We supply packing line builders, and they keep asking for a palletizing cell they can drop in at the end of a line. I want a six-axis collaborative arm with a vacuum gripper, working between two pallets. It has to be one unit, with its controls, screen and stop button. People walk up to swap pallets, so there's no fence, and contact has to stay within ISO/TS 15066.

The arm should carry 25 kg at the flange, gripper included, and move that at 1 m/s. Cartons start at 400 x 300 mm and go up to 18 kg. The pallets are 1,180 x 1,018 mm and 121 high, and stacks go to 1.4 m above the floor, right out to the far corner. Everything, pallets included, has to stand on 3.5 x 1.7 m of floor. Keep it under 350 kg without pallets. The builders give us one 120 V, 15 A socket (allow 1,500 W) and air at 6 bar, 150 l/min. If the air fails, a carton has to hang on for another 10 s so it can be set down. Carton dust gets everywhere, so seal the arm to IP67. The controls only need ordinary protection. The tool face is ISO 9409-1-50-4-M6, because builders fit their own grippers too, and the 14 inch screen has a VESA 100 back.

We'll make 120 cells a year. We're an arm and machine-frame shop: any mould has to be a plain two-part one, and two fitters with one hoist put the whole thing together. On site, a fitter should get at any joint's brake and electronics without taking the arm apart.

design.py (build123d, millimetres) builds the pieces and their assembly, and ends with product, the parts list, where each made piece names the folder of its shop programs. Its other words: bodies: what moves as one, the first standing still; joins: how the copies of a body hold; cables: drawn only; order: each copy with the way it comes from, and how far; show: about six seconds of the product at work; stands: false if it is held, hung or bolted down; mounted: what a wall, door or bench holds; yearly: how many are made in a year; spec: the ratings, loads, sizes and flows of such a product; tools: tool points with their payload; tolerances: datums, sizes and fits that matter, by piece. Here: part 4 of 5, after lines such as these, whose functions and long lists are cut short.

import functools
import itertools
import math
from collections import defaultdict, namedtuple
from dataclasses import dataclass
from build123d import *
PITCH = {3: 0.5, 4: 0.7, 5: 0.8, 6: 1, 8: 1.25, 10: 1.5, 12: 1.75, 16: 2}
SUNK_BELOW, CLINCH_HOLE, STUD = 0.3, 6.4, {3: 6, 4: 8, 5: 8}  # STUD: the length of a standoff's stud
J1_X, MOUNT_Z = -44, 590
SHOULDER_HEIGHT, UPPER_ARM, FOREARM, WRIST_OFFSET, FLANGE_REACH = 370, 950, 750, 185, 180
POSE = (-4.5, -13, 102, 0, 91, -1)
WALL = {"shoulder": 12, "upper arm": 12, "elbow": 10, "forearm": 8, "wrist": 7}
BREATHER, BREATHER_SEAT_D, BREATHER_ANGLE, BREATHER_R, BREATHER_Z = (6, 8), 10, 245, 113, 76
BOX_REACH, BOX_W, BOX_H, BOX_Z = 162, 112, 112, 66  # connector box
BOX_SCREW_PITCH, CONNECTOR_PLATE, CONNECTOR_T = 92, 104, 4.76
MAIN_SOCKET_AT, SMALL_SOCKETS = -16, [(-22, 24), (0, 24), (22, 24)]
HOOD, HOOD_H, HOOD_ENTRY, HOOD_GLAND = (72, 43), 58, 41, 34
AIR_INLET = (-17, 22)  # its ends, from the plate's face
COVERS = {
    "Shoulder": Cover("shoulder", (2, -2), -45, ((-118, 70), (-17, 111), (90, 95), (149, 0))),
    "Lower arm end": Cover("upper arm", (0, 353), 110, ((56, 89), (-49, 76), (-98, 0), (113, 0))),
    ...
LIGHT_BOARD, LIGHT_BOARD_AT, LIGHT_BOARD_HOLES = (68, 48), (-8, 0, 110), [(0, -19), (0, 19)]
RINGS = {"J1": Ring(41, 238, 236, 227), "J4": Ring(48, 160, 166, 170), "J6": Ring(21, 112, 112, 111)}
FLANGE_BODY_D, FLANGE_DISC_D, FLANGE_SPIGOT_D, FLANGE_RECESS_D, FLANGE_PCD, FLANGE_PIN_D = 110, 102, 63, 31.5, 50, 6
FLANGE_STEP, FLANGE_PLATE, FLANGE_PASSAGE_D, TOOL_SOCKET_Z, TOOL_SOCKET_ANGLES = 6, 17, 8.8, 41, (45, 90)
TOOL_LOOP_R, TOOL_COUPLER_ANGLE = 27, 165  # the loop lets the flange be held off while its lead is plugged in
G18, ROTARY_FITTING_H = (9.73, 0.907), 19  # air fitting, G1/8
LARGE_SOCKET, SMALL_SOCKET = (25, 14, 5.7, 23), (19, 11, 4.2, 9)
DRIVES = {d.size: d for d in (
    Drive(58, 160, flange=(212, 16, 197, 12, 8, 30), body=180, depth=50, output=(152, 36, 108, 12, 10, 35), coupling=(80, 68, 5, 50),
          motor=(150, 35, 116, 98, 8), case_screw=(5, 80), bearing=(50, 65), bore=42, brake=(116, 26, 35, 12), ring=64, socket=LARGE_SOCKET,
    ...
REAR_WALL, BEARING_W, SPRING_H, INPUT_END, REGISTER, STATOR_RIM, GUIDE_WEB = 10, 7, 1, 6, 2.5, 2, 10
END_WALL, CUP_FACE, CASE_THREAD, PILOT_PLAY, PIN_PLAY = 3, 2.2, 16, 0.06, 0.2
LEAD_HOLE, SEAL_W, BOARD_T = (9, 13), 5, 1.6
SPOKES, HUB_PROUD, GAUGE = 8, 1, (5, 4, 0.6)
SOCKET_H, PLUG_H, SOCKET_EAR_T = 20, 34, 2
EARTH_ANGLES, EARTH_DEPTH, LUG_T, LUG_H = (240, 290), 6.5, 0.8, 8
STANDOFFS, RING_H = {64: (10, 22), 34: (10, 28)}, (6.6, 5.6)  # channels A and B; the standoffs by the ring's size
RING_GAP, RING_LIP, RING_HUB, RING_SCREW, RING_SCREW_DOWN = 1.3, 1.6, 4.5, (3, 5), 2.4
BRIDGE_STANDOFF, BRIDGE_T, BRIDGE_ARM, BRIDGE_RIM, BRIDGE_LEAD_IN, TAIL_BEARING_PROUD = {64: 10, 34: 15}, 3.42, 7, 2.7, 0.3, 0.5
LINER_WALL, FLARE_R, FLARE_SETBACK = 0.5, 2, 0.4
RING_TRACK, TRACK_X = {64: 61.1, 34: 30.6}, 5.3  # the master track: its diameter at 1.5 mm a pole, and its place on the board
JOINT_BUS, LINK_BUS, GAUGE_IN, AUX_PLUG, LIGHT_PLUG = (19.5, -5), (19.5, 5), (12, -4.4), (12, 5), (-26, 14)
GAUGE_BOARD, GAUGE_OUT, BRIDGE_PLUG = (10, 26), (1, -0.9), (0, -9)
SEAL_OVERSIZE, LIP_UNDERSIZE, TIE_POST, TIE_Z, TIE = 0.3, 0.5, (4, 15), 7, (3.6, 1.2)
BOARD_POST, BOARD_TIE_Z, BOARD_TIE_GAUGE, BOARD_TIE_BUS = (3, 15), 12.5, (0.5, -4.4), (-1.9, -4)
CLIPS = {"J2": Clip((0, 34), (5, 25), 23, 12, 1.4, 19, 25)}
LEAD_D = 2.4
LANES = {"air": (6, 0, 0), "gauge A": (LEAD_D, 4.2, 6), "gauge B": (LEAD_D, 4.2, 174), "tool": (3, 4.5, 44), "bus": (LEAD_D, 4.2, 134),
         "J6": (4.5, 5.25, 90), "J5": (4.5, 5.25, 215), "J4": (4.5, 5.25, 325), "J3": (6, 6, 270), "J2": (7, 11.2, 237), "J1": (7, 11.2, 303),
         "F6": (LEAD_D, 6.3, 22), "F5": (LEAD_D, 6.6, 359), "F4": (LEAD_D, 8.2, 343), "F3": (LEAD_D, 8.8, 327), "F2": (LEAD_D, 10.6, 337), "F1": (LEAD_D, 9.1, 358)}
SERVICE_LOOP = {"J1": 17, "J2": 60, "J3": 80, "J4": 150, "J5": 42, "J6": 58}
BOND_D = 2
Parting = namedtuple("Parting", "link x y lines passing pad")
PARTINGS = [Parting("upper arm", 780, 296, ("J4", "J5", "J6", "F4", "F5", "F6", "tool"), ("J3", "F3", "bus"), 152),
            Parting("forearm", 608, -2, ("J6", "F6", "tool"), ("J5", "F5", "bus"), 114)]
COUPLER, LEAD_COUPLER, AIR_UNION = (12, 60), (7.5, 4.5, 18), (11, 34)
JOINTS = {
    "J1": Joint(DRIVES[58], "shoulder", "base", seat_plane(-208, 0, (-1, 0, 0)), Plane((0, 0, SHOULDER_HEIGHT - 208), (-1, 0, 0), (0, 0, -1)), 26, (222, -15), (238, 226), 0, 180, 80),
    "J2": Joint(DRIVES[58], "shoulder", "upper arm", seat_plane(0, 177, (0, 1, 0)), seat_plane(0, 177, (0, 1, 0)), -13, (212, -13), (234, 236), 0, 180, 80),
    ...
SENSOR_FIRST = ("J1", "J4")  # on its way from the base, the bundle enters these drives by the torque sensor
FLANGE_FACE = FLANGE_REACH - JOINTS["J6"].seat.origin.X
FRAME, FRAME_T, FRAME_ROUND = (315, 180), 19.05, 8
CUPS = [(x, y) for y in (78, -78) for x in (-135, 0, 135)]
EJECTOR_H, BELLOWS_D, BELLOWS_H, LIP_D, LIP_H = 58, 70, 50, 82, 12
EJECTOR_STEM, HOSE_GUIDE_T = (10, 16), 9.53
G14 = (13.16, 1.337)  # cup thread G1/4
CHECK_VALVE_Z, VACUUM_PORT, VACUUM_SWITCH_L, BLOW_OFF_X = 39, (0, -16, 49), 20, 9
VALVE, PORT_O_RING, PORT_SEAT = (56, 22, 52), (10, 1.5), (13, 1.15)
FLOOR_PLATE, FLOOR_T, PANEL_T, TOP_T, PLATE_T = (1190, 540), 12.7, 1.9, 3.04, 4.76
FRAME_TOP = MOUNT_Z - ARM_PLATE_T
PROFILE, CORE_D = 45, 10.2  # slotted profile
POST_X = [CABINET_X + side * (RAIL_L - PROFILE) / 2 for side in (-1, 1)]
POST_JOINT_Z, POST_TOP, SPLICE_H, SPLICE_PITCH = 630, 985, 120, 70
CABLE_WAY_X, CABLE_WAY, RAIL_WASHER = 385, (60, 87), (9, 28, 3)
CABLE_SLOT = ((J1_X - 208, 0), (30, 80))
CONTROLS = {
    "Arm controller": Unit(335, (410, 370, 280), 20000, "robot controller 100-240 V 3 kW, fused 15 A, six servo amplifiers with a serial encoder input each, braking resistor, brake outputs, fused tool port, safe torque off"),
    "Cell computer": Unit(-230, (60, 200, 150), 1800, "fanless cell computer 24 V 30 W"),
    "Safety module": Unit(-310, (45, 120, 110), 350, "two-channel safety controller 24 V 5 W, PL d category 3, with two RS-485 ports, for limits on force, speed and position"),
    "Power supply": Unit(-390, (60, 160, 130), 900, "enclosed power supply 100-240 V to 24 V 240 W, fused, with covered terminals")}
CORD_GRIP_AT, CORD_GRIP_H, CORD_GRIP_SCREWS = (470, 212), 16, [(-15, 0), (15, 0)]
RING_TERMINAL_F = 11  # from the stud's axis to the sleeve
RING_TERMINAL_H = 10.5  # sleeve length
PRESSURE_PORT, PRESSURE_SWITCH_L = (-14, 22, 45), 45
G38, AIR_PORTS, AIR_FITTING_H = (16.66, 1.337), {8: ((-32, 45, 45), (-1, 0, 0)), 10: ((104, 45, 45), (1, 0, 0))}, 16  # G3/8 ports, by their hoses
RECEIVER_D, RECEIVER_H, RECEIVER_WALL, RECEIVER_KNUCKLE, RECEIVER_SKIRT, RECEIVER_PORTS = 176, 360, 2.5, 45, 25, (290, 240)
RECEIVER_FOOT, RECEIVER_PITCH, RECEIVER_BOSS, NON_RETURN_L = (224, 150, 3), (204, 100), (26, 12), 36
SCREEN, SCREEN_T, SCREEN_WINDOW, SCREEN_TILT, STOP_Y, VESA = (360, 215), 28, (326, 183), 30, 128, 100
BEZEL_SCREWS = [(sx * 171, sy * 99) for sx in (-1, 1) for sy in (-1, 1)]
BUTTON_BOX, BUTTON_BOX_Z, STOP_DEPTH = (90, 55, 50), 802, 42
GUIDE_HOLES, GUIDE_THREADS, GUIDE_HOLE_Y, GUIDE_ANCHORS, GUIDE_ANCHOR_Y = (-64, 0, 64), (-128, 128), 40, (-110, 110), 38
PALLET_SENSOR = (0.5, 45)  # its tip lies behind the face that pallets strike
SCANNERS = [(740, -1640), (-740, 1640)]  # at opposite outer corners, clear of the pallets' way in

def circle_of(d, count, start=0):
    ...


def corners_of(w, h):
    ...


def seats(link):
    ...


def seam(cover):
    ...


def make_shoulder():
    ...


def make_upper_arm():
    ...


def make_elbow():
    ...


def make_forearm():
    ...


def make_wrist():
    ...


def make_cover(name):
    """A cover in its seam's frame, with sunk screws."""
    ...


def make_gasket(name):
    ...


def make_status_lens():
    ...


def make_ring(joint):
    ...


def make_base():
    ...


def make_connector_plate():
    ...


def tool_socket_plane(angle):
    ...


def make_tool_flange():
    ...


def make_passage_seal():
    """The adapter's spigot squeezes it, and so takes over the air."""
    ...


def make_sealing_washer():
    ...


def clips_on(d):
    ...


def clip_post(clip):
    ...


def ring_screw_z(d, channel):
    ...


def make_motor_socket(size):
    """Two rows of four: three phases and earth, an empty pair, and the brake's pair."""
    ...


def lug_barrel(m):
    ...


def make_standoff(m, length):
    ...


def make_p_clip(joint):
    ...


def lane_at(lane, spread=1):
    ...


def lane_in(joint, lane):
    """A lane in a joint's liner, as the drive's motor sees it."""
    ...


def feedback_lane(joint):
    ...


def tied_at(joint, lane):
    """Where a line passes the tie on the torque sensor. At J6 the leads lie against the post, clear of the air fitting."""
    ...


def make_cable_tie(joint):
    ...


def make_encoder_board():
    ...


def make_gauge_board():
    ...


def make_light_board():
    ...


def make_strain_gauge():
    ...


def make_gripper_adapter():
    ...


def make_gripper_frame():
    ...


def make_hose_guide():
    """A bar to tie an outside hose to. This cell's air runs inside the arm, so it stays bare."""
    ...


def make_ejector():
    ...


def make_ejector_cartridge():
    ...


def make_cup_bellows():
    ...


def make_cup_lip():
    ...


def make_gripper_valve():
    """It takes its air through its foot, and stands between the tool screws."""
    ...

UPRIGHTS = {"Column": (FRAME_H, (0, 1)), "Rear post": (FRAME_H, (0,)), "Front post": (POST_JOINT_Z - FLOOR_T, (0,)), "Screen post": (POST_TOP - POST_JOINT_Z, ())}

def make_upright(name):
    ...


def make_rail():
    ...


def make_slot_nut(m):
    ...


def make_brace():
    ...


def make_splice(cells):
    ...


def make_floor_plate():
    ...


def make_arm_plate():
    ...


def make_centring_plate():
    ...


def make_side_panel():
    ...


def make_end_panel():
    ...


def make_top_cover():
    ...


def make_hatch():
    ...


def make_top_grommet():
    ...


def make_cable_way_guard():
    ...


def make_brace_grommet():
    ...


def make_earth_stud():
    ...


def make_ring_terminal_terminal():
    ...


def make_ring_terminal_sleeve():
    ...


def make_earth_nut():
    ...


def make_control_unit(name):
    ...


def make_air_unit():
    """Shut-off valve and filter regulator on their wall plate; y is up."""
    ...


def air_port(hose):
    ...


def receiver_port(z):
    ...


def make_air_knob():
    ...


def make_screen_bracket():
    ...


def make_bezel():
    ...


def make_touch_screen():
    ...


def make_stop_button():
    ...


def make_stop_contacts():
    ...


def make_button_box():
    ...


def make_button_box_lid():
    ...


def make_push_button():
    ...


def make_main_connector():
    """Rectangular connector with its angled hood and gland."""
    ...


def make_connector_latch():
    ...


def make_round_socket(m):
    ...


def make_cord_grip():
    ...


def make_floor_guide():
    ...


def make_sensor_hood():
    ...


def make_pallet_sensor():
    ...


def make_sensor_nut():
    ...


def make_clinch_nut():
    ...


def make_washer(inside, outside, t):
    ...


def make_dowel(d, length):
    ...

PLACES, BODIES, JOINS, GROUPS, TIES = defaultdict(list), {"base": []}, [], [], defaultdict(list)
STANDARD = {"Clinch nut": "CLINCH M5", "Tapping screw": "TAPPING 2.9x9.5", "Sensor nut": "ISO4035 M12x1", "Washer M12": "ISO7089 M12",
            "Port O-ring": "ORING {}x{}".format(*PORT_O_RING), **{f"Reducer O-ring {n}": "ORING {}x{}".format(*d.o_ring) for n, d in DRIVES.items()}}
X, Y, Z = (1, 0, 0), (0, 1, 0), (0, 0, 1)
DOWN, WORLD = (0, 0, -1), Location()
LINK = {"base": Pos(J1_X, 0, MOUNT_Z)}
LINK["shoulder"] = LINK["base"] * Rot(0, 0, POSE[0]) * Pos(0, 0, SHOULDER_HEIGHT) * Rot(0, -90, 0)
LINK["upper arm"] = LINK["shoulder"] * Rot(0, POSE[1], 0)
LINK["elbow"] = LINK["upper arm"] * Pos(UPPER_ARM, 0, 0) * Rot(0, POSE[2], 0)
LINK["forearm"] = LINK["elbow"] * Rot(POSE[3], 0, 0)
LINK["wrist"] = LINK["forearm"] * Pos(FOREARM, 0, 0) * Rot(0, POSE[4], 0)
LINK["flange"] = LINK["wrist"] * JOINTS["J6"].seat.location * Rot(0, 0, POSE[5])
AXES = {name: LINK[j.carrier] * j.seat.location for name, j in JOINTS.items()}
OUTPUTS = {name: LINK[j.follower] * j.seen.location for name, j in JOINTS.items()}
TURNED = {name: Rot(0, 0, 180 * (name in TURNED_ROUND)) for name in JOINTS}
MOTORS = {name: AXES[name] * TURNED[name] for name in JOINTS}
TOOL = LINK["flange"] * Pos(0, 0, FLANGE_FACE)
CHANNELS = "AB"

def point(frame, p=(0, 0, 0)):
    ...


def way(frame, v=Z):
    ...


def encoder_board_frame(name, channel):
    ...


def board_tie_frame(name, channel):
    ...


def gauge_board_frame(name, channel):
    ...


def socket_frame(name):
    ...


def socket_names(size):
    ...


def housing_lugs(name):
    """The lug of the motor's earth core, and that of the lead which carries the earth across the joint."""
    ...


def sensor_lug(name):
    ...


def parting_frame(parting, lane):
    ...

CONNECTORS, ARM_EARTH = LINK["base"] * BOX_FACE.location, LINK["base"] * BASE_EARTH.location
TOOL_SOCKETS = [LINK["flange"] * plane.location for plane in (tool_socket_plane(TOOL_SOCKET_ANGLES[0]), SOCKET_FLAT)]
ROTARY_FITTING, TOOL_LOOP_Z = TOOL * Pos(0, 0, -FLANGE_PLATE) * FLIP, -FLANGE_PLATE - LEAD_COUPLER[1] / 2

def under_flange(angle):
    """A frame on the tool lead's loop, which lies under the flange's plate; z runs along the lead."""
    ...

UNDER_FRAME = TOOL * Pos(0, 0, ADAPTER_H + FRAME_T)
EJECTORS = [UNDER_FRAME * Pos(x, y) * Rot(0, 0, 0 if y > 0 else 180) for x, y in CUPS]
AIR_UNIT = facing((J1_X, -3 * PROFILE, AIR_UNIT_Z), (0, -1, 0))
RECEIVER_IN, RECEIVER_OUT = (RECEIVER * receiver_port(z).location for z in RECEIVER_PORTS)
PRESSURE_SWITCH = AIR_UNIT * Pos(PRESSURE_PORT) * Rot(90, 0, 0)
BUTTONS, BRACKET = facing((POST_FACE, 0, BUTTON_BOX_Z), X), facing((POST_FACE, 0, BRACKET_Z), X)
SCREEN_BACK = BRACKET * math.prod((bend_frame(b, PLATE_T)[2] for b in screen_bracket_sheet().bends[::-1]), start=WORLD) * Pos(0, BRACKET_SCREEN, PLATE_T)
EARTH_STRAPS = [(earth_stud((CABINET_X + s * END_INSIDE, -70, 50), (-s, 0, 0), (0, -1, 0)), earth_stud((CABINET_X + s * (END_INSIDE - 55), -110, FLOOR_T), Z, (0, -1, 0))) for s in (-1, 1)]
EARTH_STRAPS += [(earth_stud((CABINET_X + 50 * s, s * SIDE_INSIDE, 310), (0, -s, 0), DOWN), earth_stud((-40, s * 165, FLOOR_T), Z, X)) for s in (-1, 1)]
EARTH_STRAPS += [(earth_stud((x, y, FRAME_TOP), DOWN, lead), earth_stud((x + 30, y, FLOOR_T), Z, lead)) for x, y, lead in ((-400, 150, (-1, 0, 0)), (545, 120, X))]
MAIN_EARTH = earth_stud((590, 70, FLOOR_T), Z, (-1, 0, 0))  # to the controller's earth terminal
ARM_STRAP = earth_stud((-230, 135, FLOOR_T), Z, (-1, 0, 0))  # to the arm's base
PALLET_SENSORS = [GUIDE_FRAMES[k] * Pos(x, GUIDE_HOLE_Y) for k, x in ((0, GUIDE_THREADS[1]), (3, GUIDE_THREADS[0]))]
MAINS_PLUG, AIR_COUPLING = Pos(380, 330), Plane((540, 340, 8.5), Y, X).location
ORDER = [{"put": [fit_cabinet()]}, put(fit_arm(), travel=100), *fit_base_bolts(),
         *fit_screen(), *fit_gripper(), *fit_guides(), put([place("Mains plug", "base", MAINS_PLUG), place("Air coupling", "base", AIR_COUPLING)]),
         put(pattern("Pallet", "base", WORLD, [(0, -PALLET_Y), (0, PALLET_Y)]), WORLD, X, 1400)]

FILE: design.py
# ================================================================ harness and air lines
# The bundle's middle on its way to each joint, from the base outward: link, x, y, heading.
TRUNK = {
    "J1": [],
    "J2": [("shoulder", -27, 0, 0)],
    "J3": [("upper arm", 0, 250, 90), ("upper arm", 70, 305, 0), ("upper arm", 475, 295, 0), ("upper arm", 680, 290, 0), PARTINGS[0], ("upper arm", 870, 322, 30),
           ("upper arm", 915, 338, 0), ("upper arm", UPPER_ARM, 303, -90)],
    "J4": [("elbow", 0, 68, -90), ("elbow", 68, 0, 0)],
    "J5": [("forearm", 400, 0, 0), ("forearm", 520, -8, 0), PARTINGS[1], ("forearm", 716, -34, 0), ("forearm", 729, -34, 0)],
    "J6": [("wrist", -6, 166, 90)]}
TAIL_BEND = {"J2": 14}  # the bundle's bend from J1 runs so far into J2's wide liner
BASE_LOOP_Z = BOX_Z + MAIN_SOCKET_AT
PARTED = None  # in a line's points: it ends on a coupler, and goes on from the other side


def via(body, frame, p, heading):
    return [body, point(frame, p), way(frame, heading)]


def in_lane(lane, link, x, y, heading):
    (across, side), ahead = lane_at(lane), Vector(X).rotate(Axis.Z, heading)
    return via(link, LINK[link], (x - side * ahead.Y, y + side * ahead.X, across), tuple(ahead))


def reversed_run(run):
    return [[body, p, [-c for c in heading]] for body, p, heading in run[::-1]]


def past_parting(lane, parting):
    half = (AIR_UNION if lane == "air" else COUPLER if lane in JOINTS else LEAD_COUPLER)[-1] / 2
    before, after = (via(parting.link, parting_frame(parting, lane), (0, 0, z), Z) for z in (-half, half))
    return [before, PARTED, after] if lane in ("air", *parting.lines) else [before, after]


def in_liner(name, lane, short=0):
    """A line from the tie on the torque sensor to the drive's tail."""
    j, output, at = JOINTS[name], OUTPUTS[name] * TURNED[name], lane_in(name, lane)
    return [via(j.follower, output, (*tied_at(name, lane), j.drive.top + TIE_Z), DOWN), via(j.follower, output, (*at, j.drive.web[1]), DOWN),
            via(j.carrier, MOTORS[name], (*at, j.drive.end + short), DOWN)]


def toward(name, lane):
    return [v for p in TRUNK[name] for v in (past_parting(lane, p) if isinstance(p, Parting) else [in_lane(lane, *p)])]


def through(name, lane):
    run = in_liner(name, lane, TAIL_BEND.get(name, 0))
    return run if name in SENSOR_FIRST else reversed_run(run)


def from_base(lane, start, last):
    """A line from the connector plate through all joints before the last one."""
    (across, side), before = lane_at(lane), list(JOINTS)[:list(JOINTS).index(last)]
    run = [via("base", CONNECTORS, start, DOWN), via("base", LINK["base"], (-70, side, BASE_LOOP_Z + across), X), via("base", LINK["base"], (-across, side, BASE_LOOP_Z + 40), Z)]
    return run + [v for name in before for v in toward(name, lane) + through(name, lane)] + toward(last, lane)


# Where a motor line turns toward its plug: how many of the bundle's last points it leaves out, and its own point.
SIDINGS = {"J2": (0, "shoulder", (29, -34, 0), X), "J3": (3, "upper arm", (886, 323, 0), X), "J5": (1, "forearm", (764, -54, 0), X), "J6": (1, "wrist", (-28, 194, 0), Y)}
LEAD_SIDINGS = {"J2": (0, Z), "J3": (2, X), "J5": (2, X), "J6": (1, Y)}  # likewise for a feedback lead, with the way that it heads


def motor_cable(name):
    j = JOINTS[name]
    run = from_base(name, (9 * (list(JOINTS).index(name) - 2.5), MAIN_SOCKET_AT, CONNECTOR_T - 14), name)
    if name in SIDINGS:
        short, link, *turn = SIDINGS[name]
        run = run[:len(run) - short] + [via(link, LINK[link], *turn)]
    else:
        run += in_liner(name, name) + [via(j.carrier, MOTORS[name], (*lane_in(name, name), j.drive.end - SERVICE_LOOP[name]), DOWN)]
    return run + [via(j.carrier, socket_frame(name), (0, 0, PLUG_H), DOWN)]


def in_lug(body, frame, m, heading):
    return via(body, frame, (*lug_barrel(m), LUG_H), heading)


def socket_leads(name):
    """To a drive's socket: three phases from the winding, through the housing and past the brake, and the pair from the brake's coil."""
    d, link = JOINTS[name].drive, JOINTS[name].carrier
    (_, h, pitch, _), face, beside = d.socket, d.bridge[0], -d.brake[0] / 2 - 1.5
    back = lambda *points: [via(link, MOTORS[name], p, DOWN) for p in points]
    phases = [back((x, max(d.lead_hole[1], 2.4 - d.motor[0] / 2), d.wall + 2), (x, min(d.lead_hole[1], beside), d.rear - 1), (x, beside, d.brake_end + 1), (x, d.socket_y - h / 3, face))
              for x in (-1.7, 0, 1.7)]
    return phases + [back(*[(1.5 * pitch, d.socket_y + side * pitch / 2, z) for z in (d.brake_end, face)]) for side in (-1, 1)]


def earth_leads(name):
    """The socket's earth pole to the motor housing, and the housing through the joint to the torque sensor, which is screwed to the next link."""
    j, (first, second) = JOINTS[name], housing_lugs(name)
    d, link, motor = j.drive, j.carrier, MOTORS[name]
    (w, h, pitch, _), lane = d.socket, LINER_WALL + BOND_D / 2 + 0.7 - d.liner / 2
    end = d.end - (SERVICE_LOOP[name] if name == "J1" else 1)
    return [[in_lug(link, first, d.earth_thread, Z), via(link, socket_frame(name), (-1.5 * pitch, h / 3, 0), Z)],
            [in_lug(link, second, d.earth_thread, Z), via(link, motor, (w / 2 + 9, d.socket_y - 5, end + 3), DOWN), via(link, motor, (w / 2 + 3, d.socket_y + 12, end - 8), (-0.5, 1, 0)),
             via(link, motor, (0, lane, end), Z), *[via(j.follower, OUTPUTS[name] * TURNED[name], p, Z) for p in ((0, lane, d.web[1]), (0, lane - 2.6, d.top + LUG_H))],
             in_lug(j.follower, sensor_lug(name), 4, DOWN)]]


def at_board(name, channel, p, heading):
    return via(JOINTS[name].carrier, encoder_board_frame(name, channel), (*p, BOARD_T), heading)


def onto_board(name, channel, tied=BOARD_TIE_BUS, plug=JOINT_BUS):
    """A lead through the tie on a board's post to its plug."""
    return [via(JOINTS[name].carrier, board_tie_frame(name, channel), (*tied, 0), DOWN), at_board(name, channel, plug, DOWN)]


def looped(name, lane):
    """A lead from the tie on the torque sensor through the liner, to the far end of its service loop beside the bundle."""
    j, (x, y) = JOINTS[name], lane_in(name, lane)
    aside = 0 if name == "J1" else math.copysign(3, x)  # behind J1 the leads go on through the shoulder's clip
    return in_liner(name, lane) + [via(j.carrier, MOTORS[name], (x + aside, y, j.drive.end - SERVICE_LOOP[name]), DOWN)]


def feedback_lead(name):
    """From the base's feedback socket to one drive's board A."""
    lane, (x, y) = feedback_lane(name), circle_of(6, len(JOINTS))[list(JOINTS).index(name)]
    run = from_base(lane, (SMALL_SOCKETS[0][0] + x, SMALL_SOCKETS[0][1] + y, CONNECTOR_T - 9), name)
    return (run + looped(name, lane) if name in SENSOR_FIRST else run[:len(run) - LEAD_SIDINGS[name][0]] + over_board(name, 0)) + onto_board(name, 0)


def over_board(name, channel):
    """Where a lead that has left the bundle starts its turn down onto a board's tie."""
    link, bend = JOINTS[name].carrier, 4 * LEAD_D
    ahead = Vector(way(LINK[link], LEAD_SIDINGS[name][1]))
    return [via(link, WORLD, tuple(Vector(point(board_tie_frame(name, channel), (*BOARD_TIE_BUS, 2 + bend))) - ahead * bend), tuple(ahead))]


def bus_cables():
    """From the base through the six boards B. Where it twists, it reaches a board by the tie."""
    inward = lambda name: looped(name, "bus") + onto_board(name, 1)
    outward = lambda name: reversed_run(inward(name))
    plug = lambda name, heading: [at_board(name, 1, LINK_BUS, heading)]
    return [from_base("bus", (*SMALL_SOCKETS[1], CONNECTOR_T - 9), "J1") + inward("J1"),
            plug("J1", Z) + [via("shoulder", LINK["shoulder"], (-14, -9, -45), X)] + plug("J2", DOWN),
            outward("J2") + toward("J3", "bus")[:-2] + plug("J3", DOWN),
            outward("J3") + toward("J4", "bus") + inward("J4"),
            plug("J4", Z) + toward("J5", "bus")[:-1] + plug("J5", DOWN),
            outward("J5") + over_board("J6", 1) + onto_board("J6", 1)]


def tool_leads():
    """From the main connector round a loop in the wrist and one in the flange to its coupler, and from there to both tool sockets."""
    (across, side), coupler, half = lane_in("J6", "tool"), under_flange(TOOL_COUPLER_ANGLE), LEAD_COUPLER[2] / 2
    run = from_base("tool", (0, MAIN_SOCKET_AT + 10, CONNECTOR_T - 14), "J6")[:-1]
    far = JOINTS["J6"].drive.end - SERVICE_LOOP["J6"] + 12
    run += [via("wrist", MOTORS["J6"], (across + 2, side + out, far + ahead), heading) for out, ahead, heading in ((23, 14, DOWN), (23, 0, DOWN), (0, 0, Z))]
    (x, y), bend = tied_at("J6", "tool"), 3 * LANES["tool"][0]
    run += through("J6", "tool") + [via("flange", TOOL, (x + bend, y, TOOL_LOOP_Z), X)]
    run += [via("flange", under_flange(angle), (0, 0, 0), Z) for angle in (0, -60, -120)] + [via("flange", coupler, (0, 0, -half), Z)]
    sockets = [LINK["flange"] * tool_socket_plane(angle).location for angle in TOOL_SOCKET_ANGLES]
    wall = (FLANGE_BODY_D - JOINTS["J6"].drive.sensor[2]) / 2
    return [(LANES["tool"][0], run), *[(LEAD_D, [via("flange", coupler, (x, 0, half), Z), *[via("flange", socket, (0, 0, z), Z) for z in (2 - wall, -9)]]) for x, socket in zip((-1.5, 1.5), sockets)]]


def gauge_lead(name, channel):
    start = via(JOINTS[name].follower, gauge_board_frame(name, channel), (*GAUGE_OUT, BOARD_T), Z)
    return [start, *looped(name, f"gauge {CHANNELS[channel]}"), *onto_board(name, channel, BOARD_TIE_GAUGE, GAUGE_IN)]


def bridge_leads(name, channel):
    """Four cores from the board, between two hub screws, down to a gauge, and from there over the next spoke to each second one.

    A coat of soft silicone covers each gauge and holds its leads in the pocket."""
    j = JOINTS[name]
    d, step, r = j.drive, 360 / SPOKES, j.drive.gauge_r
    polar = lambda r, angle, z, heading, aside=0: via(j.follower, OUTPUTS[name] * Rot(0, 0, 180 * channel + angle), (r, aside, d.top + z), heading)
    down = lambda angle, side: [polar(r, angle, 1.5, (0, -side, 0), 3.5 * side), *[polar(r, angle, z, DOWN, 0.5 * side) for z in (-1.5, GAUGE[2] - d.pocket_depth)]]
    spokes = [step * (channel - 2 - 2 * k) for k in range(SPOKES // 2)]
    first = [via(j.follower, gauge_board_frame(name, channel), (*BRIDGE_PLUG, BOARD_T + 0.4), (1, 0, 0.5)), polar(d.output[2] / 2, -180 / d.output[3], 2, X),
             *[polar(r, spokes[0] + step, 1.5, (0, -1, 0))] * (1 - channel), *down(spokes[0], 1)]
    return [first, *[[*reversed_run(down(a, -1)), polar(r - 1.5, a - step, 1.5, (0, -1, 0)), *down(b, 1)] for a, b in zip(spokes, spokes[1:])]]


def gripper_lines(stem, x, y):
    """From the valve to one ejector: its feed, its blow-off line, and the lead of its vacuum switch."""
    (w, l, _), (_, port, high) = VALVE, VACUUM_PORT
    out = (math.copysign(1, x), 0, 0) if x else (0, math.copysign(1, y), 0)
    start = (out[0] * w / 2, math.copysign(l / 4 if x else l / 2, y))
    ends = (33, [(0, -40, 33)]), (47, [(BLOW_OFF_X, port - ahead, high) for ahead in (18, 0)]), (40, [(0, port - VACUUM_SWITCH_L, high)])
    return [[via("flange", UNDER_FRAME, (*start, z), out), *[via("flange", stem, p, Y) for p in end]] for z, end in ends]


def fixed(*points):
    return [via("base", WORLD, p, heading) for p, heading in points]


def terminal(unit, dx, y, heading):
    return (CONTROLS[unit].x + dx, y, FLOOR_T + CONTROLS[unit].size[2]), heading


def up_to_socket(k, dx, r, end):
    """From the slot in the top cover, round the main connector's hood, into one of the three small sockets."""
    (x, y), side = SMALL_SOCKETS[k], 1 if k == 2 else -1
    points = [((x + side * max(2 * r, 44), y - r, 28 + r), Y), ((x + side * r, y, 28 + r), (-side, 0, 0)), ((x, y, 28), DOWN), ((x, y, CONNECTOR_T + end), DOWN)]
    return fixed(*[((CABLE_SLOT[0][0] + dx, -32 * side, FRAME_TOP + z), Z) for z in (-10, 10)]) + [via("base", CONNECTORS, *p) for p in points]


def cabinet_cables():
    back, slot_x, post = (-1, 0, 0), CABLE_SLOT[0][0], POST_X[1] - PROFILE / 2 + 7
    along = lambda y, z: [((J1_X - 140, y, z), X), ((J1_X + 150, y, z), X)]
    against = lambda y, z: [(p, back) for p, _ in along(y, z)[::-1]]
    up_post = lambda y, top: [((post - 50, y, 420), X), ((post, y, 490), Z), ((post, y, top), Z)]
    runs = [
        (9.6, fixed((point(MAINS_PLUG, (33, 0, 13.5)), X), *[((CORD_GRIP_AT[0], y, FLOOR_T + CORD_GRIP_H / 2), (0, -1, 0)) for y in (270, 185)])),
        (18, fixed(terminal("Arm controller", -120, 0, Z), *against(0, 400), ((slot_x, 0, 468), Z)) + [via("base", CONNECTORS, (0, MAIN_SOCKET_AT - HOOD_GLAND, CONNECTOR_T + HOOD_ENTRY), Y)]),
        (6, fixed(terminal("Arm controller", -120, 24, Z), *against(24, 415), ((slot_x, 32, 480), Z)) + up_to_socket(0, 0, 20, 12)),
        (6, fixed(terminal("Safety module", -10, 20, Z)) + up_to_socket(1, -8, 20, 12)),
        (3, [via("base", PRESSURE_SWITCH, (0, 0, PRESSURE_SWITCH_L), Z), *fixed(((-230, -175, 380), (-1, 0, -1)), terminal("Safety module", 0, 0, DOWN))]),
        (7, fixed(terminal("Arm controller", -120, -24, Z), *against(-24, 420), terminal("Power supply", 0, -60, DOWN))),
        (6, fixed(terminal("Arm controller", -100, 12, Z), *against(12, 385), terminal("Safety module", 0, 40, DOWN))),
        (6, fixed(terminal("Arm controller", -100, -12, Z), *against(-12, 385), terminal("Cell computer", 0, -20, DOWN))),
        (5, fixed(terminal("Power supply", 0, -45, Z), ((-350, -45, 180), X), terminal("Safety module", 0, -45, DOWN))),
        (5, fixed(terminal("Power supply", 0, 70, Z), ((-310, 70, 215), X), terminal("Cell computer", 0, 70, DOWN))),
        (6, fixed(terminal("Cell computer", 0, 36, Z), *along(36, 432), *up_post(22.5, POST_TOP)) + [via("base", SCREEN_BACK, (75, 30, 0), Z)]),
        (4, fixed(terminal("Safety module", 0, -30, Z), *along(-36, 432), *up_post(-25, POST_TOP)) + [via("base", SCREEN_BACK, (0, STOP_Y, SCREEN_T - STOP_DEPTH), Z)]),
        (4, fixed(terminal("Safety module", 0, -15, Z), *along(-12, 432), *up_post(-20, 730), ((post - 14, -36, 780), (0, -1, 1)), ((post + 10, -56, BUTTON_BOX_Z), X),
                  (point(BUTTONS, (-BUTTON_BOX[0] / 2, 0, 22)), (1, 2, 0)))),
        (8, [via("base", AIR_UNIT * air_port(8), (0, 0, AIR_FITTING_H), Z), *fixed(((-140, -198, 500), DOWN), ((-140, -198, 350), DOWN), ((-90, -190, 303), X)), via("base", RECEIVER_IN, (0, 0, NON_RETURN_L), DOWN)]),
        (8, [via("base", RECEIVER_OUT, (0, 0, AIR_FITTING_H), Z), *fixed(*[((x, -160, 253), back) for x in (-90, -190)], ((slot_x, -110, 330), (0, 1, 2)), ((slot_x, -32, 512), Z)), *up_to_socket(2, 0, 26, AIR_INLET[1])]),
        (10, [via("base", AIR_COUPLING, (0, 0, 0), DOWN), *fixed(((488, 240, 55), (0, -1, 0)), ((448, 200, 55), back), ((152, 200, 55), back), ((112, 160, 55), (0, -1, 0)),
                                                                 ((112, -135, 55), (0, -1, 0)), ((112, -180, 100), Z), ((112, -180, 495), Z)), via("base", AIR_UNIT * air_port(10), (0, 0, AIR_FITTING_H), DOWN)])]
    near, far = PALLET_SENSORS
    tail = (0, 0, PALLET_SENSOR[1])
    runs.append((3, [via("base", near, tail, Z), *fixed(((-470, -385, 8), X), ((-330, -385, 8), X), ((-307, -270, 20), Y), ((-310, -60, 40), Y))]))
    runs.append((3, [via("base", far, tail, Z), *fixed(((-400, 282, 3), X), ((380, 282, 3), X), ((430, 280, 22), X), ((452, 235, 38), (0, -1, 0)), ((415, 195, 30), back), ((-260, 180, 20), back), ((-310, 60, 40), (0, -1, 0)))]))
    (x, y), (u, v) = SCANNERS  # their leads share the near cable way, one above the other
    runs.append((6.5, fixed(((x - 52, y, 235), back), ((x - 100, y, 150), DOWN), ((x - 160, y, 6), back), ((-640, y, 6), back), ((-720, y + 80, 6), Y), ((-720, -400, 6), Y),
                            ((-640, -320, 6), X), ((-380, -320, 6), X), ((-320, -255, 24), Y), ((-320, -60, 28), Y))))
    runs.append((6.5, fixed(((u, v - 52, 235), (0, -1, 0)), ((u, v - 100, 150), DOWN), ((u, v - 160, 6), (0, -1, 0)), ((u, -220, 6), (0, -1, 0)),
                            ((u + 80, -300, 6), X), ((-400, -300, 6), X), ((-320, -240, 46), Y), ((-320, -60, 52), Y))))
    return runs


def with_loops(d, run):
    """Where a line turns back on itself, it gets a loop of three and a half diameters' radius or less."""
    out = run[:1]
    for (body, a, u), end in zip(run, run[1:]):
        a, u, b = Vector(a), Vector(u), Vector(end[1])
        if u.dot(Vector(end[2])) < -0.99:
            ahead = (b - a).dot(u)
            across = b - a - u * ahead
            r, side = min(across.length / 2, 3.5 * d), across.normalized()
            a += u * max(ahead, 0)
            loop = [(a, u), (a + (u + side) * r, side), (a + across + (u - side) * r, side), (a + across, -u)]
            for p, heading in loop:
                if min((p - Vector(out[-1][1])).length, (p - b).length) > 1:
                    out.append(via(body, WORLD, tuple(p), tuple(heading)))
        out.append(end)
    return out


def all_cables():
    light = LINK["shoulder"] * seam(COVERS["Shoulder"]).location * Pos(*LIGHT_BOARD_AT)
    boards = [(name, channel) for name in JOINTS for channel in (0, 1)]
    feeds, blow_offs, switches = zip(*(gripper_lines(stem, *cup) for stem, cup in zip(EJECTORS, CUPS)))
    runs = [(LANES[name][0], motor_cable(name)) for name in JOINTS] + [(LEAD_D, run) for run in [*map(feedback_lead, JOINTS), *bus_cables()]] + tool_leads()
    runs += [(1.6, run) for name in JOINTS for run in socket_leads(name)]
    runs += [(LEAD_D, gauge_lead(*board)) for board in boards] + [(0.8, run) for board in boards for run in bridge_leads(*board)] + cabinet_cables()
    runs += [(3, [at_board("J1", 0, AUX_PLUG, Z), via("shoulder", light, (*LIGHT_PLUG, 0), Z)]), *[(2.5, run) for run in switches]]
    runs.append((4, [via("flange", TOOL_SOCKETS[0], (17, 0, 14), X), *[via("flange", UNDER_FRAME, *p) for p in (((62, 46, -FRAME_T), Z), ((62, 22, 22), (0, -1, 0)), ((VALVE[0] / 2, 0, 22), (-1, 0, 0)))]]))
    air = [(6, from_base("air", (*SMALL_SOCKETS[2], CONNECTOR_T + AIR_INLET[0]), "J6") + through("J6", "air")[:-1] + [via("flange", ROTARY_FITTING, (0, 0, 6), DOWN)])]
    air += [(4, run) for run in feeds + blow_offs]
    sleeve = lambda stud, heading: via("base", stud, (RING_TERMINAL_F + RING_TERMINAL_H, 0, 3), heading)
    earth = [(3.5, [sleeve(a, X), sleeve(b, (-1, 0, 0))]) for a, b in EARTH_STRAPS] + [(BOND_D, run) for name in JOINTS for run in earth_leads(name)]
    earth += [(3.5, [sleeve(MAIN_EARTH, X), via("base", MAIN_EARTH, (50, 0, 8), X)]),
              (3.5, [sleeve(ARM_EARTH, X), *fixed(((CABLE_SLOT[0][0] + 8, 33, FRAME_TOP), DOWN), ((-295, 135, 70), DOWN)), sleeve(ARM_STRAP, (-1, 0, 0))])]
    lengths = lambda run: [list(points) for is_line, points in itertools.groupby(run, lambda p: p is not PARTED) if is_line]
    return [{"d": d, "finish": finish, "through": with_loops(d, length)}
            for finish, lines in (("black rubber", runs), ("#27476f plastic", air), ("#7da020 plastic", earth)) for d, run in lines for length in lengths(run)]


# ================================================================ bill of pieces
WHITE, BLACK, BLUE, GREEN = "#f2f2f6 paint", "#1d1d1f paint", "#3f6fa8 paint", "#129612 plastic"


def made(name, material, finish=None, **more):
    return {name: {"folder": name.lower().replace(" ", "_"), "material": material, **({"finish": finish} if finish else {}), **more}}


def bought(name, sold_as, material, finish, grams, threads=(), **more):
    return {name: {"bought": sold_as, "material": material, "finish": finish, "grams": round(grams, 2), **({"threads": threads} if threads else {}), **more}}


def threads_at(points, d, z0, z1, male=False, pitch=None):
    return [{"male": male, "d": d, "pitch": pitch or PITCH[d], "from": [*p, z0], "to": [*p, z1]} for p in points]


def port_thread(d, pitch, depth, at, out=(0, -1, 0)):
    return {"male": False, "d": d, "pitch": pitch, "from": at, "to": [c - depth * v for c, v in zip(at, out)]}

def encoder_ring(d, channel):
    seat, z, pairs = d.ring_seats[channel], ring_screw_z(d, channel), round(RING_TRACK[d.ring] * math.pi / 3)
    thread = {"male": False, "d": RING_SCREW[0], "pitch": PITCH[RING_SCREW[0]], "from": [0, seat / 2 + RING_HUB, z], "to": [0, seat / 2, z]}
    return (f"magnetic nonius encoder ring {d.ring}, bore {seat:.0f}, {pairs} and {pairs - 1} pole pairs, absolute in one turn",
            "steel and bonded ferrite", "dark grey steel", 0.5 * d.ring, [thread])


def drive_pieces(d):
    n, (gear, motor, brake) = d.size, d.grams
    reducer = f"strain wave reducer, hollow unit {n}, {d.ratio} to 1, high-torque series, with crossed roller bearing{' of 100 kN static' * (n == 58)}, bore {d.bore}"
    servo = f"frameless AC servo motor {d.motor[0]} x {d.motor[1]}, {d.torque[0]} N m"
    holding = f"spring-applied brake {d.brake[3]} N m, 24 V, sliding hub, bore {d.hub_seat} H7 with two flats, {d.brake[0]} x {d.brake[1]}"
    bearing = f"thin section ball bearing {d.bearing[0]} x {d.bearing[1]} x {BEARING_W}"
    tail, tail_bearing = d.tail_bearing[0], "thin section ball bearing {} x {} x {}".format(*d.tail_bearing)
    return {
        **made(f"Motor housing {n}", "aluminium 6061-T6", "aluminium"), **made(f"Rotor shaft {n}", "steel C45", "blackened steel"),
        **made(f"Torque sensor {n}", "alloy steel 42CrMo4", "blackened steel"),  # from quenched and tempered bar
        **made(f"Cable guide {n}", "stainless steel 304", "bright steel"), **made(f"Guide liner {n}", "PTFE", "white plastic", set=True),
        **made(f"Tail bridge {n}", "aluminium 6061-T6", "aluminium"),
        **bought(f"Tail bearing inner ring {tail}", tail_bearing, "bearing steel", "bright steel", 0.13 * tail),
        **bought(f"Tail bearing outer ring {tail}", tail_bearing, "bearing steel", "bright steel", 0.16 * tail),
        **bought(f"Circular spline {n}", reducer, "ductile iron", "grey steel", 0.32 * gear, threads_at(d.case_holes, d.case_screw[0], -d.depth, CASE_THREAD - d.depth)),
        **bought(f"Flexspline {n}", reducer, "alloy steel", "blackened steel", 0.03 * gear),
        **bought(f"Output bearing outer ring {n}", reducer, "bearing steel", "bright steel", 0.16 * gear),
        **bought(f"Output bearing inner ring {n}", reducer, "bearing steel", "bright steel", 0.28 * gear, threads_at(d.hub_holes, d.output[4], d.output[1], d.output[1] - d.hub_thread)),
        **bought(f"Wave generator {n}", reducer, "alloy steel", "bright steel", 0.21 * gear, threads_at(d.shaft_holes, d.coupling[2], -d.depth - INPUT_END, 12 - d.depth - INPUT_END)),
        **bought(f"Stator {n}", servo, "laminated steel and potted copper", "copper", 0.72 * motor),
        **bought(f"Rotor {n}", servo, "steel ring with neodymium magnets", "nickel", 0.28 * motor),
        **bought(f"Brake {n}", holding, "steel", "zinc steel", 0.91 * brake, threads_at(sum(d.board_holes, d.bridge_holes), 3, d.brake_end, d.brake_end + 8)
                 + [t for c in clips_on(d) for t in threads_at([clip_post(c)], c.post[0], d.brake_end, d.brake_end + 9)]),
        **bought(f"Brake disc {n}", holding, "steel", "grey steel", 0.09 * brake),
        **bought(f"Bearing inner ring {n}", bearing, "bearing steel", "bright steel", 0.4 * d.bearing[0]),
        **bought(f"Bearing outer ring {n}", bearing, "bearing steel", "bright steel", 0.5 * d.bearing[0]),
        **bought(f"Wave spring {n}", f"wave spring washer for a {d.bearing[1]} mm bearing, free height 3", "spring steel", "blackened steel", 2),
        **bought(f"Encoder ring {n}", *encoder_ring(d, 0)), **bought(f"Output encoder ring {n}", *encoder_ring(d, 1)),
        **bought(f"Lip seal {n}", f"low-friction radial lip seal {d.body} x {d.mouth} x {SEAL_W + 2.5}, NBR", "rubber NBR", "black rubber", 0.3 * d.body)}


def all_pieces():
    centre, lug = [(0, 0)], "crimp ring terminal M6, blue, 1.5-2.5 mm2"
    cup, ejector = "vacuum bellows cup 82 with G1/4 fitting and separate lip", "inline vacuum ejector 6 bar, 0.7 mm nozzle, 25 l/min, with filter, non-return valve, blow-off and sensing ports, steel M10 stem, G1/4"
    air, station = "air shut-off valve and filter regulator G3/8 with gauge", "reset button station 24 V with lamp and 95 dB sounder"
    stop, plug = "emergency stop button 22 mm, 30 mm head, twist release, 2 NC, 24 V", "modular rectangular connector size 10B, 8 poles of 16 A, 12 and 17 of 10 A and earth, with angled hood and gasket"
    lists = [
        *[drive_pieces(d) for d in DRIVES.values()],
        made("Base", "aluminium A356", BLACK), *[made(link.capitalize(), "aluminium A356", WHITE) for link in WALL],  # treated to T6 before milling
        *[made(f"{name} cover", "PC-ABS", WHITE) for name in COVERS],
        *[made(f"{name} gasket", "foam", "#77777c rubber") for name in (*COVERS, "Foot", "Connector")],  # self-adhesive closed-cell nitrile sponge
        *[made(f"{p.link.capitalize()} harness pad", "foam", "black rubber") for p in PARTINGS],
        *[made(f"{name} ring", "ABS", GREEN) for name in RINGS], made("Status lens", "PC", "#0c7a14 plastic"),
        made("Tool flange", "aluminium 6061-T6", BLACK), *[made(f"{name} board", "FR4") for name in ("Encoder", "Gauge", "Light")],
        *[made(name, "aluminium 6061-T6", BLUE) for name in ("Gripper adapter", "Gripper frame", "Hose guide", "Arm plate", "Centring plate", "Brace", "Side splice", "Front splice")],
        *[made(name, "aluminium 6063-T6", BLUE) for name in (*UPRIGHTS, "Rail")],
        *[made(name, "aluminium 5052-H32", BLUE) for name in ("Screen bezel", "Sensor hood")], made("Screen bracket", "structural steel S355", BLUE),
        *[made(name, "steel DC01", BLACK) for name in ("Side panel", "End panel", "Top cover", "Hatch")],
        *[made(name, "mild steel S235", BLACK) for name in ("Floor plate", "Connector plate")],
        made("Floor guide", "mild steel S235", BLACK, threads=threads_at([(x, GUIDE_HOLE_Y) for x in GUIDE_THREADS], 12, 0, PLATE_T, pitch=1)),
        {name: {"bought": size, **({"finish": "blackened steel"} if "Sunk" in name else {})} for name, size in STANDARD.items()},
        bought("End cap", "push-in end cap 21 x 19, with ribbed peg for a 5 mm hole", "LDPE", "black plastic", 1.2),
        bought("Cord grip", "cord grip, cable clamp for 9 to 10 mm", "PA6", "black plastic", 10),
        bought("Pallet", "wooden stringer pallet", "beech", "beech", 20000, prop=True),
        *[bought(f"Slot nut M{m}", f"T-slot nut for profile, slot 10, M{m}, drop-in with ball", "steel", "zinc steel", 18, threads_at(centre, m, -2.2, -11.5)) for m in (5, 8)],
        *[bought(f"Standoff M{m}x{length}", f"male-female hexagon standoff M{m} x {length} + {STUD[m]}", "brass", "brass", 0.02 * m * m * length,
                 threads_at(centre, m, 0, -STUD[m], True) + threads_at(centre, m, length, length - STUD[m] - 1)) for m, length in (*((3, h) for h in sum(STANDOFFS.values(), tuple(BRIDGE_STANDOFF.values()))), BOARD_POST, TIE_POST, *(c.post for c in CLIPS.values()))],
        *[bought(f"{name} P-clip", f"nylon P-clip {c.d} mm, {c.w} wide, M{c.post[0]}", "PA6", "black plastic", c.d / 10) for name, c in CLIPS.items()],
        *[bought(f"{name} cable tie", "cable tie 3.6 x 200, nylon, 180 N", "PA6", "white plastic", 0.7, flexible=True) for name in (*JOINTS, "Board")],
        *[bought(name, f"edge grommet strip, adhesive-lined, for {t:.0f} mm sheet", "rubber EPDM", "black rubber", 5 * t) for name, t in (("Top grommet", TOP_T), ("Cable way guard", PANEL_T), ("Brace grommet", PLATE_T))],
        bought("Passage seal", "sealing bush 16 x 10 x 5", "rubber NBR", "black rubber", 0.8),
        bought("Cover sleeve", "knurled compression limiter M4, 4.4 x 6 x 4", "brass", "nickel", 0.45),
        bought("Breather", "screw-in membrane vent M6, IP67, with sealing ring", "stainless steel", "blackened steel", 1, threads_at(centre, BREATHER[0], 0, -BREATHER[1], True)),
        bought("Air inlet", "push-in bulkhead union 8 to 6 mm, M12 x 1, with sealing ring", "brass", "nickel", 22, threads_at(centre, 12, 0, -9, True, 1)),
        bought("Air union", "push-in union 6 mm", "PBT", "black plastic", 4),
        bought("Rotary air fitting", "rotary push-in fitting 6 mm, G1/8, with ball bearing", "brass", "nickel", 14, threads_at(centre, G18[0], 0, -6, True, G18[1])),
        bought("Line coupler", "push-pull power plug and socket, 12 across, 5 poles and earth, 400 V 7 A", "brass", "nickel", 28),
        bought("Lead coupler", "latching wire-to-wire plug and socket, 4 poles at 1.25 mm, 50 V 1 A", "PA6", "white plastic", 0.5),
        bought("Air receiver", "upright air receiver 7 l, 11 bar, EN 286-1, with foot, safety valve and drain, two ports G3/8", "steel", "#2c2c30 paint", 5400,
               [port_thread(*G38, 12, tuple(receiver_port(z).origin)) for z in RECEIVER_PORTS]),
        bought("Non-return valve", "push-in non-return valve 8 mm, G3/8, 700 l/min, with sealing ring", "brass", "nickel", 40, threads_at(centre, G38[0], 0, -8, True, G38[1])),
        bought("Sealing washer", "bonded sealing washer M4, 4.1 x 7.2 x 1", "steel", "zinc steel", 0.2),
        bought("Rail washer", "large washer ISO 7094 M8, 9 x 28 x 3", "steel", "zinc steel", 13),
        bought("Contact washer", "serrated contact washer M6, 6.4 x 12 x 1", "steel", "zinc steel", 0.6),
        *[bought(f"Earth lug M{m}", f"crimp ring terminal M{m}, bent 90 degrees, 0.34-1.5 mm2", "copper, tinned", "tin", 0.5) for m in (3, 4)],
        bought("Earth stud", "weld stud M6 x 12, ISO 13918 PT, steel 4.8, copper plated", "mild steel S235", "copper", 2.3, threads_at(centre, 6, 2, 12, True)),
        bought("Earth terminal", lug, "copper, tinned", "tin", 1.06), bought("Earth terminal sleeve", lug, "pvc", "blue plastic", 0.09),
        bought("Earth nut", "serrated flange nut M6, class 8, zinc plated, DIN 6923", "steel", "zinc steel", 3.4, threads_at(centre, 6, 0, 6)),
        bought("Air coupling", "air coupling plug 7.2 for 10 mm hose", "brass", "nickel", 40),
        *[bought(name, f"keyed motor and brake connector, 2 x 4 poles at {size[2]} mm, 600 V {size[3]} A, with latch and cable clamp", "PA6", "white plastic", size[0] / 5)
          for size in (SMALL_SOCKET, LARGE_SOCKET) for name in socket_names(size)],
        bought("Strain gauge", "foil strain gauge, full shear bridge, 1000 ohm", "polyimide", "#c07820 plastic", 0.1),
        bought("Tool socket", "M8 panel socket, 8 poles, IP67, with sealant on its thread", "brass", "nickel", 8, threads_at(centre, 8, 0, -9, True, 1) + threads_at(centre, 8, 3, 8, True, 1)),
        bought("Flanged tool socket", "M8 panel socket, 8 poles, IP67, with square flange and gasket", "brass", "nickel", 14),
        bought("Tool plug", "M8 angled plug, 8 poles, IP67, with 0.2 m lead", "TPU", "black plastic", 6, threads_at(centre, 8, 3.5, 8, pitch=1)),
        bought("Base socket", "M12 panel socket, 4 poles, IP67, with sealing ring", "brass", "nickel", 20, threads_at(centre, 12, 0, -9, True, 1)),
        bought("Feedback socket", "M12 panel socket, 17 poles, shielded, IP67, with sealing ring", "brass", "nickel", 20, threads_at(centre, 12, 0, -9, True, 1)),
        bought("Main connector", plug, "aluminium", BLACK, 250), bought("Connector latch", plug, "stainless steel", "bright steel", 20),
        bought("Ejector", ejector, "aluminium", BLACK, 110, threads_at(centre, EJECTOR_STEM[0], 0, -EJECTOR_STEM[1], True) + threads_at(centre, G14[0], EJECTOR_H, EJECTOR_H - 12, pitch=G14[1])
               + [port_thread(5, PITCH[5], 6, VACUUM_PORT)]),
        bought("Ejector cartridge", ejector, "PA6", "#9c3434 plastic", 8), bought("Ejector check valve", ejector, "rubber NBR", "black rubber", 0.2),
        bought("Vacuum switch", "vacuum switch M5, 24 V, PNP, set to -0.5 bar", "PBT", "black plastic", 5, threads_at(centre, 5, 0, -4, True)),
        bought("Pressure switch", "pressure switch G1/8, 24 V, opens under 4.5 bar", "brass", "nickel", 45, threads_at(centre, G18[0], 0, -7.5, True, G18[1])),
        bought("Cup bellows", cup, "polyurethane", "#14c814 plastic", 55, threads_at(centre, G14[0], 0, -9, True, G14[1])),
        bought("Suction cup lip", cup, "polyurethane", "#e0dc28 plastic", 20),
        bought("Gripper valve", "valve block 24 V 3 W: latching 3/2 valve 300 l/min and 2/2 blow-off valve, six outlets each, a non-return valve in each blow-off outlet, RS-485 node with six inputs", "aluminium", "black plastic", 180),
        *[bought(name, unit.sold_as, "steel", "#2c2c30 paint", unit.grams) for name, unit in CONTROLS.items()],
        bought("Air unit", air, "aluminium", "#d8d6d0 paint", 900, [*(port_thread(*G38, 12, *port) for port in AIR_PORTS.values()), port_thread(*G18, 10, PRESSURE_PORT)]),
        *[bought(f"Air fitting {hose}", f"push-in fitting {hose} mm, G3/8, with sealing ring", "brass", "nickel", 24, threads_at(centre, G38[0], 0, -8, True, G38[1])) for hose in AIR_PORTS],
        bought("Air shut-off knob", air, "PA6", "#c81420 plastic", 30),
        bought("Touch screen", "14 inch touch screen, active area 309 x 174, 24 V 15 W, VESA 100", "aluminium and glass", "#050506 plastic", 2200,
               threads_at(corners_of(VESA, VESA), 4, 0, 10) + threads_at(BEZEL_SCREWS, 4, SCREEN_T, SCREEN_T - 10)),
        bought("Stop button", stop, "PA6", "#e0281e plastic", 20, threads_at(centre, 22, -2, -16, True, 1.5)),
        bought("Stop contacts", stop, "PA6", "black plastic", 40, threads_at(centre, 22, 0, -14, pitch=1.5)),
        bought("Button box", station, "PC", "black plastic", 150), bought("Button box lid", station, "aluminium", BLUE, 40),
        bought("Reset button", station, "PC", "#1428c8 plastic", 15), bought("Ready lamp", station, "PC", "#b4c850 plastic", 10),
        bought("Alarm sounder", station, "PA6", "black plastic", 15),
        bought("Pallet sensor", "diffuse photoelectric sensor M12, 24 V, range 100 mm", "brass", "nickel", 30, threads_at(centre, 12, *PALLET_SENSOR, True, 1)),
        bought("Safety scanner", "safety laser scanner 275 degrees, 5.5 m, PL d, 24 V 10 W, on a floor stand", "aluminium", "#e0b81e paint", 3000),
        bought("Mains plug", "NEMA mains plug 5-15P, 3 m cord SJT 14/3, 15 A, earthed", "PVC", "black plastic", 60)]
    return {name: entry for pieces in lists for name, entry in pieces.items()}


def arm_joints():
    joints, couples, drives = [], [], []
    for k, (name, j) in enumerate(JOINTS.items()):
        d, (on, moves), frame = j.drive, list(LINK)[k:k + 2], AXES[name]
        axis = way(frame, DOWN if name in ("J1", "J4") else Z)
        copy = lambda piece: f"{piece} {d.size}-{2 if name == 'J2' else 1}"
        drawn = POSE[k] - j.zero
        joints += [{"name": name, "type": "hinge", "on": on, "moves": moves, "at": point(frame), "axis": axis, "range": [-j.reach - drawn, j.reach - drawn]},
                   {"name": f"{name} rotor", "type": "hinge", "on": j.carrier, "moves": f"{name} rotor", "at": point(frame), "axis": axis}]
        couples.append({"follows": f"{name} rotor", "drive": name, "ratio": -d.ratio if j.carrier == on else d.ratio, "between": [copy("Wave generator"), copy("Flexspline")], "unit": True})
        drives.append({"joint": name, "by": [copy("Stator"), copy("Rotor")], "rated": d.torque[1], "peak": d.torque[2], "speed": j.speed, "brake": True})
    return {"joints": joints, "couples": couples, "drives": drives}


def ejector_flows():
    """The drive air and the air from the cup both leave by the cartridge; the blow-off air fills the cup."""
    # The cup's 0.7 bar is a vacuum
    stem, exhaust, cup = PLACES["Ejector"][0], (0, 64, 33), (0, 0, EJECTOR_H + BELLOWS_H)
    return [{"of": "air", "bar": bar, "in": point(stem, mouth), "out": point(stem, out), "bore": bore}
            for bar, mouth, out, bore in ((6, (0, -38, 33), exhaust, 1.5), (0.7, cup, exhaust, 3), (6, (BLOW_OFF_X, -12, VACUUM_PORT[2]), cup, 0.8))]


def drive_fits(d):
    """The faces that centre motor, reducer and sensor on one another, and the lengths that set the wave spring and the brake hub's float."""
    size = lambda diameter, z, band: {"at": [diameter / 2, 0, z], "size": band}
    length = lambda r, z: {"at": [r, 0, z], "place": 0.05}
    bearing, face = d.wall - BEARING_W / 2, -d.depth - INPUT_END
    return {
        "Motor housing": [size(d.bearing[1], bearing, "H7"), size(d.motor[0], d.front, "H7"), length(d.body / 2 - 3, -d.depth), length(d.body / 2 - 3, d.rear),
                          length(d.bearing[1] / 2 - 1.5, d.wall - BEARING_W - SPRING_H)],
        "Rotor shaft": [size(d.journal, bearing, "js5"), size(d.bore + 3.98, face + 1, "h6"), size(d.motor[3] - 0.04, d.key_z, "h7"), size(d.hub_seat - 0.04, d.brake_end, "h7"),
                        length(d.motor[3] / 2 + 0.5, face), length(d.bearing[0] / 2 + 0.5, d.wall)],
        "Torque sensor": [size(d.pilot - 0.03, d.output[1] - 1, "h6"), size(d.mouth - 2 * PILOT_PLAY, d.top - 4, "h7")],
        "Cable guide": [size(d.guide[2] + 0.05, sum(d.web) / 2, "js6"), size(d.tail_seat, ring_screw_z(d, 1), "js5")],
        "Tail bridge": [size(d.tail_bearing[1], BRIDGE_T / 2, "H7")]}


def fits():
    """The bores that centre a reducer or a torque sensor, the drives' fits, and the tool flange's ISO 9409-1 faces."""
    pilot = lambda link, s: point(s.plane.location, (s.bore / 2, 0, -s.land / 2) if JOINTS[s.name].carrier == link else (s.mouth / 2, 0, 4))
    bands = {link.capitalize(): [{"at": pilot(link, s), "size": "H8"} for s in seats(link)] for link in ("base", *WALL)}
    last, step = JOINTS["J6"].drive, FLANGE_FACE - FLANGE_STEP / 2
    bands["Tool flange"] = [{"at": [d / 2, 0, z], "size": band} for d, z, band in ((FLANGE_RECESS_D, step, "H7"), (FLANGE_SPIGOT_D, step, "h8"), (last.mouth, last.top - 4, "H8"))]
    bands |= {f"{piece} {n}": features for n, d in DRIVES.items() for piece, features in drive_fits(d).items()}
    return {piece: {"general": "ISO 2768-mK", "features": features} for piece, features in bands.items()}


def copies(piece, shape):
    return [spot * shape for spot in PLACES[piece]]


if __name__ == "__main__":
    assembly = Compound(children=[
        *copies("Earth stud", make_earth_stud()),  # Earth stud
        *copies("Earth terminal", make_ring_terminal_terminal()),  # Earth terminal
        *copies("Earth terminal sleeve", make_ring_terminal_sleeve()),  # Earth terminal sleeve
        *copies("Earth nut", make_earth_nut()),  # Earth nut
        *copies("Column", make_upright("Column")),  # Column
        *copies("Rear post", make_upright("Rear post")),  # Rear post
        *copies("Front post", make_upright("Front post")),  # Front post
        *copies("Slot nut M8", make_slot_nut(8)),  # Slot nut M8
        *copies("Brace", make_brace()),  # Brace
        *copies("Brace grommet", make_brace_grommet()),  # Brace grommet
        *copies("Air unit", make_air_unit()),  # Air unit
        *copies("Air shut-off knob", make_air_knob()),  # Air shut-off knob
        *copies("Cord grip", make_cord_grip()),  # Cord grip
        *copies("Rail", make_rail()),  # Rail
        *copies("Rail washer", make_washer(*RAIL_WASHER)),  # Rail washer
        *copies("Slot nut M5", make_slot_nut(5)),  # Slot nut M5
        *copies("End panel", make_end_panel()),  # End panel
        *copies("Clinch nut", make_clinch_nut()),  # Clinch nut
        *copies("Arm plate", make_arm_plate()),  # Arm plate
        *copies("Arm controller", make_control_unit("Arm controller")),  # Arm controller
        *copies("Cell computer", make_control_unit("Cell computer")),  # Cell computer
        *copies("Safety module", make_control_unit("Safety module")),  # Safety module
        *copies("Power supply", make_control_unit("Power supply")),  # Power supply
        *copies("Side panel", make_side_panel()),  # Side panel
        *copies("Cable way guard", make_cable_way_guard()),  # Cable way guard
        *copies("Top cover", make_top_cover()),  # Top cover
        *copies("Hatch", make_hatch()),  # Hatch
        *copies("Top grommet", make_top_grommet()),  # Top grommet
        *copies("Dowel 10x30", make_dowel(10, 30)),  # Dowel 10x30
        *copies("Centring plate", make_centring_plate()),  # Centring plate
        *copies("Floor plate", make_floor_plate()),  # Floor plate
        *copies("Base", make_base()),  # Base
        *copies("Shoulder", make_shoulder()),  # Shoulder
        *copies("Upper arm", make_upper_arm()),  # Upper arm
        *copies("Elbow", make_elbow()),  # Elbow
        *copies("Forearm", make_forearm()),  # Forearm
        *copies("Wrist", make_wrist()),  # Wrist
        *copies("Motor socket", make_motor_socket(SMALL_SOCKET)),  # Motor socket
        *copies("Dowel 6x16", make_dowel(6, 16)),  # Dowel 6x16
        *copies("Dowel 6x22", make_dowel(6, 22)),  # Dowel 6x22
        *copies("Standoff M3x10", make_standoff(3, 10)),  # Standoff M3x10
        *copies("Encoder board", make_encoder_board()),  # Encoder board
        *copies("J1 ring", make_ring("J1")),  # J1 ring
        *copies("Dowel 4x10", make_dowel(4, 10)),  # Dowel 4x10
        *copies("Dowel 4x14", make_dowel(4, 14)),  # Dowel 4x14
        *copies("J4 ring", make_ring("J4")),  # J4 ring
        *copies("J6 ring", make_ring("J6")),  # J6 ring
        *copies("Gauge board", make_gauge_board()),  # Gauge board
        *copies("Strain gauge", make_strain_gauge()),  # Strain gauge
        *copies("Standoff M4x15", make_standoff(4, 15)),  # Standoff M4x15
        *copies("Foot gasket", make_gasket("Foot")),  # Foot gasket
        *copies("Connector gasket", make_gasket("Connector")),  # Connector gasket
        *copies("Tool flange", make_tool_flange()),  # Tool flange
        *copies("Sealing washer", make_sealing_washer()),  # Sealing washer
        *copies("Passage seal", make_passage_seal()),  # Passage seal
        *copies("J2 P-clip", make_p_clip("J2")),  # J2 P-clip
        *copies("J1 cable tie", make_cable_tie("J1")),  # J1 cable tie
        *copies("J2 cable tie", make_cable_tie("J2")),  # J2 cable tie
        *copies("J3 cable tie", make_cable_tie("J3")),  # J3 cable tie
        *copies("J4 cable tie", make_cable_tie("J4")),  # J4 cable tie
        *copies("J5 cable tie", make_cable_tie("J5")),  # J5 cable tie
        *copies("Tool socket", make_round_socket(8)),  # Tool socket
        *copies("Connector plate", make_connector_plate()),  # Connector plate
        *copies("Base socket", make_round_socket(12)),  # Base socket
        *copies("Main connector", make_main_connector()),  # Main connector
        *copies("Connector latch", make_connector_latch()),  # Connector latch
        *copies("Shoulder cover", make_cover("Shoulder")),  # Shoulder cover
        *copies("Status lens", make_status_lens()),  # Status lens
        *copies("Light board", make_light_board()),  # Light board
        *copies("Shoulder gasket", make_gasket("Shoulder")),  # Shoulder gasket
        *copies("Lower arm end cover", make_cover("Lower arm end")),  # Lower arm end cover
        *copies("Lower arm end gasket", make_gasket("Lower arm end")),  # Lower arm end gasket
        *copies("Upper arm end cover", make_cover("Upper arm end")),  # Upper arm end cover
        *copies("Upper arm end gasket", make_gasket("Upper arm end")),  # Upper arm end gasket
        *copies("Elbow cover", make_cover("Elbow")),  # Elbow cover
        *copies("Elbow gasket", make_gasket("Elbow")),  # Elbow gasket
        *copies("Forearm cover", make_cover("Forearm")),  # Forearm cover
        *copies("Forearm gasket", make_gasket("Forearm")),  # Forearm gasket
        *copies("Wrist cover", make_cover("Wrist")),  # Wrist cover
        *copies("Wrist gasket", make_gasket("Wrist")),  # Wrist gasket
        *copies("Screen bezel", make_bezel()),  # Screen bezel
        *copies("Stop button", make_stop_button()),  # Stop button
        *copies("Stop contacts", make_stop_contacts()),  # Stop contacts
        *copies("Button box", make_button_box()),  # Button box
        *copies("Button box lid", make_button_box_lid()),  # Button box lid
        *copies("Reset button", make_push_button()),  # Reset button
        *copies("Ready lamp", make_push_button()),  # Ready lamp
        *copies("Alarm sounder", make_push_button()),  # Alarm sounder
        *copies("Screen post", make_upright("Screen post")),  # Screen post
        *copies("Side splice", make_splice(1)),  # Side splice
        *copies("Front splice", make_splice(2)),  # Front splice
        *copies("Screen bracket", make_screen_bracket()),  # Screen bracket
        *copies("Touch screen", make_touch_screen()),  # Touch screen
        *copies("Gripper adapter", make_gripper_adapter()),  # Gripper adapter
        *copies("Dowel 6x28", make_dowel(6, 28)),  # Dowel 6x28
        *copies("Hose guide", make_hose_guide()),  # Hose guide
        *copies("Ejector cartridge", make_ejector_cartridge()),  # Ejector cartridge
        *copies("Ejector", make_ejector()),  # Ejector
        *copies("Cup bellows", make_cup_bellows()),  # Cup bellows
        *copies("Suction cup lip", make_cup_lip()),  # Suction cup lip
        *copies("Gripper frame", make_gripper_frame()),  # Gripper frame
        *copies("Gripper valve", make_gripper_valve()),  # Gripper valve
        *copies("Floor guide", make_floor_guide()),  # Floor guide
        *copies("Pallet sensor", make_pallet_sensor()),  # Pallet sensor
        *copies("Sensor hood", make_sensor_hood()),  # Sensor hood
        *copies("Sensor nut", make_sensor_nut()),  # Sensor nut
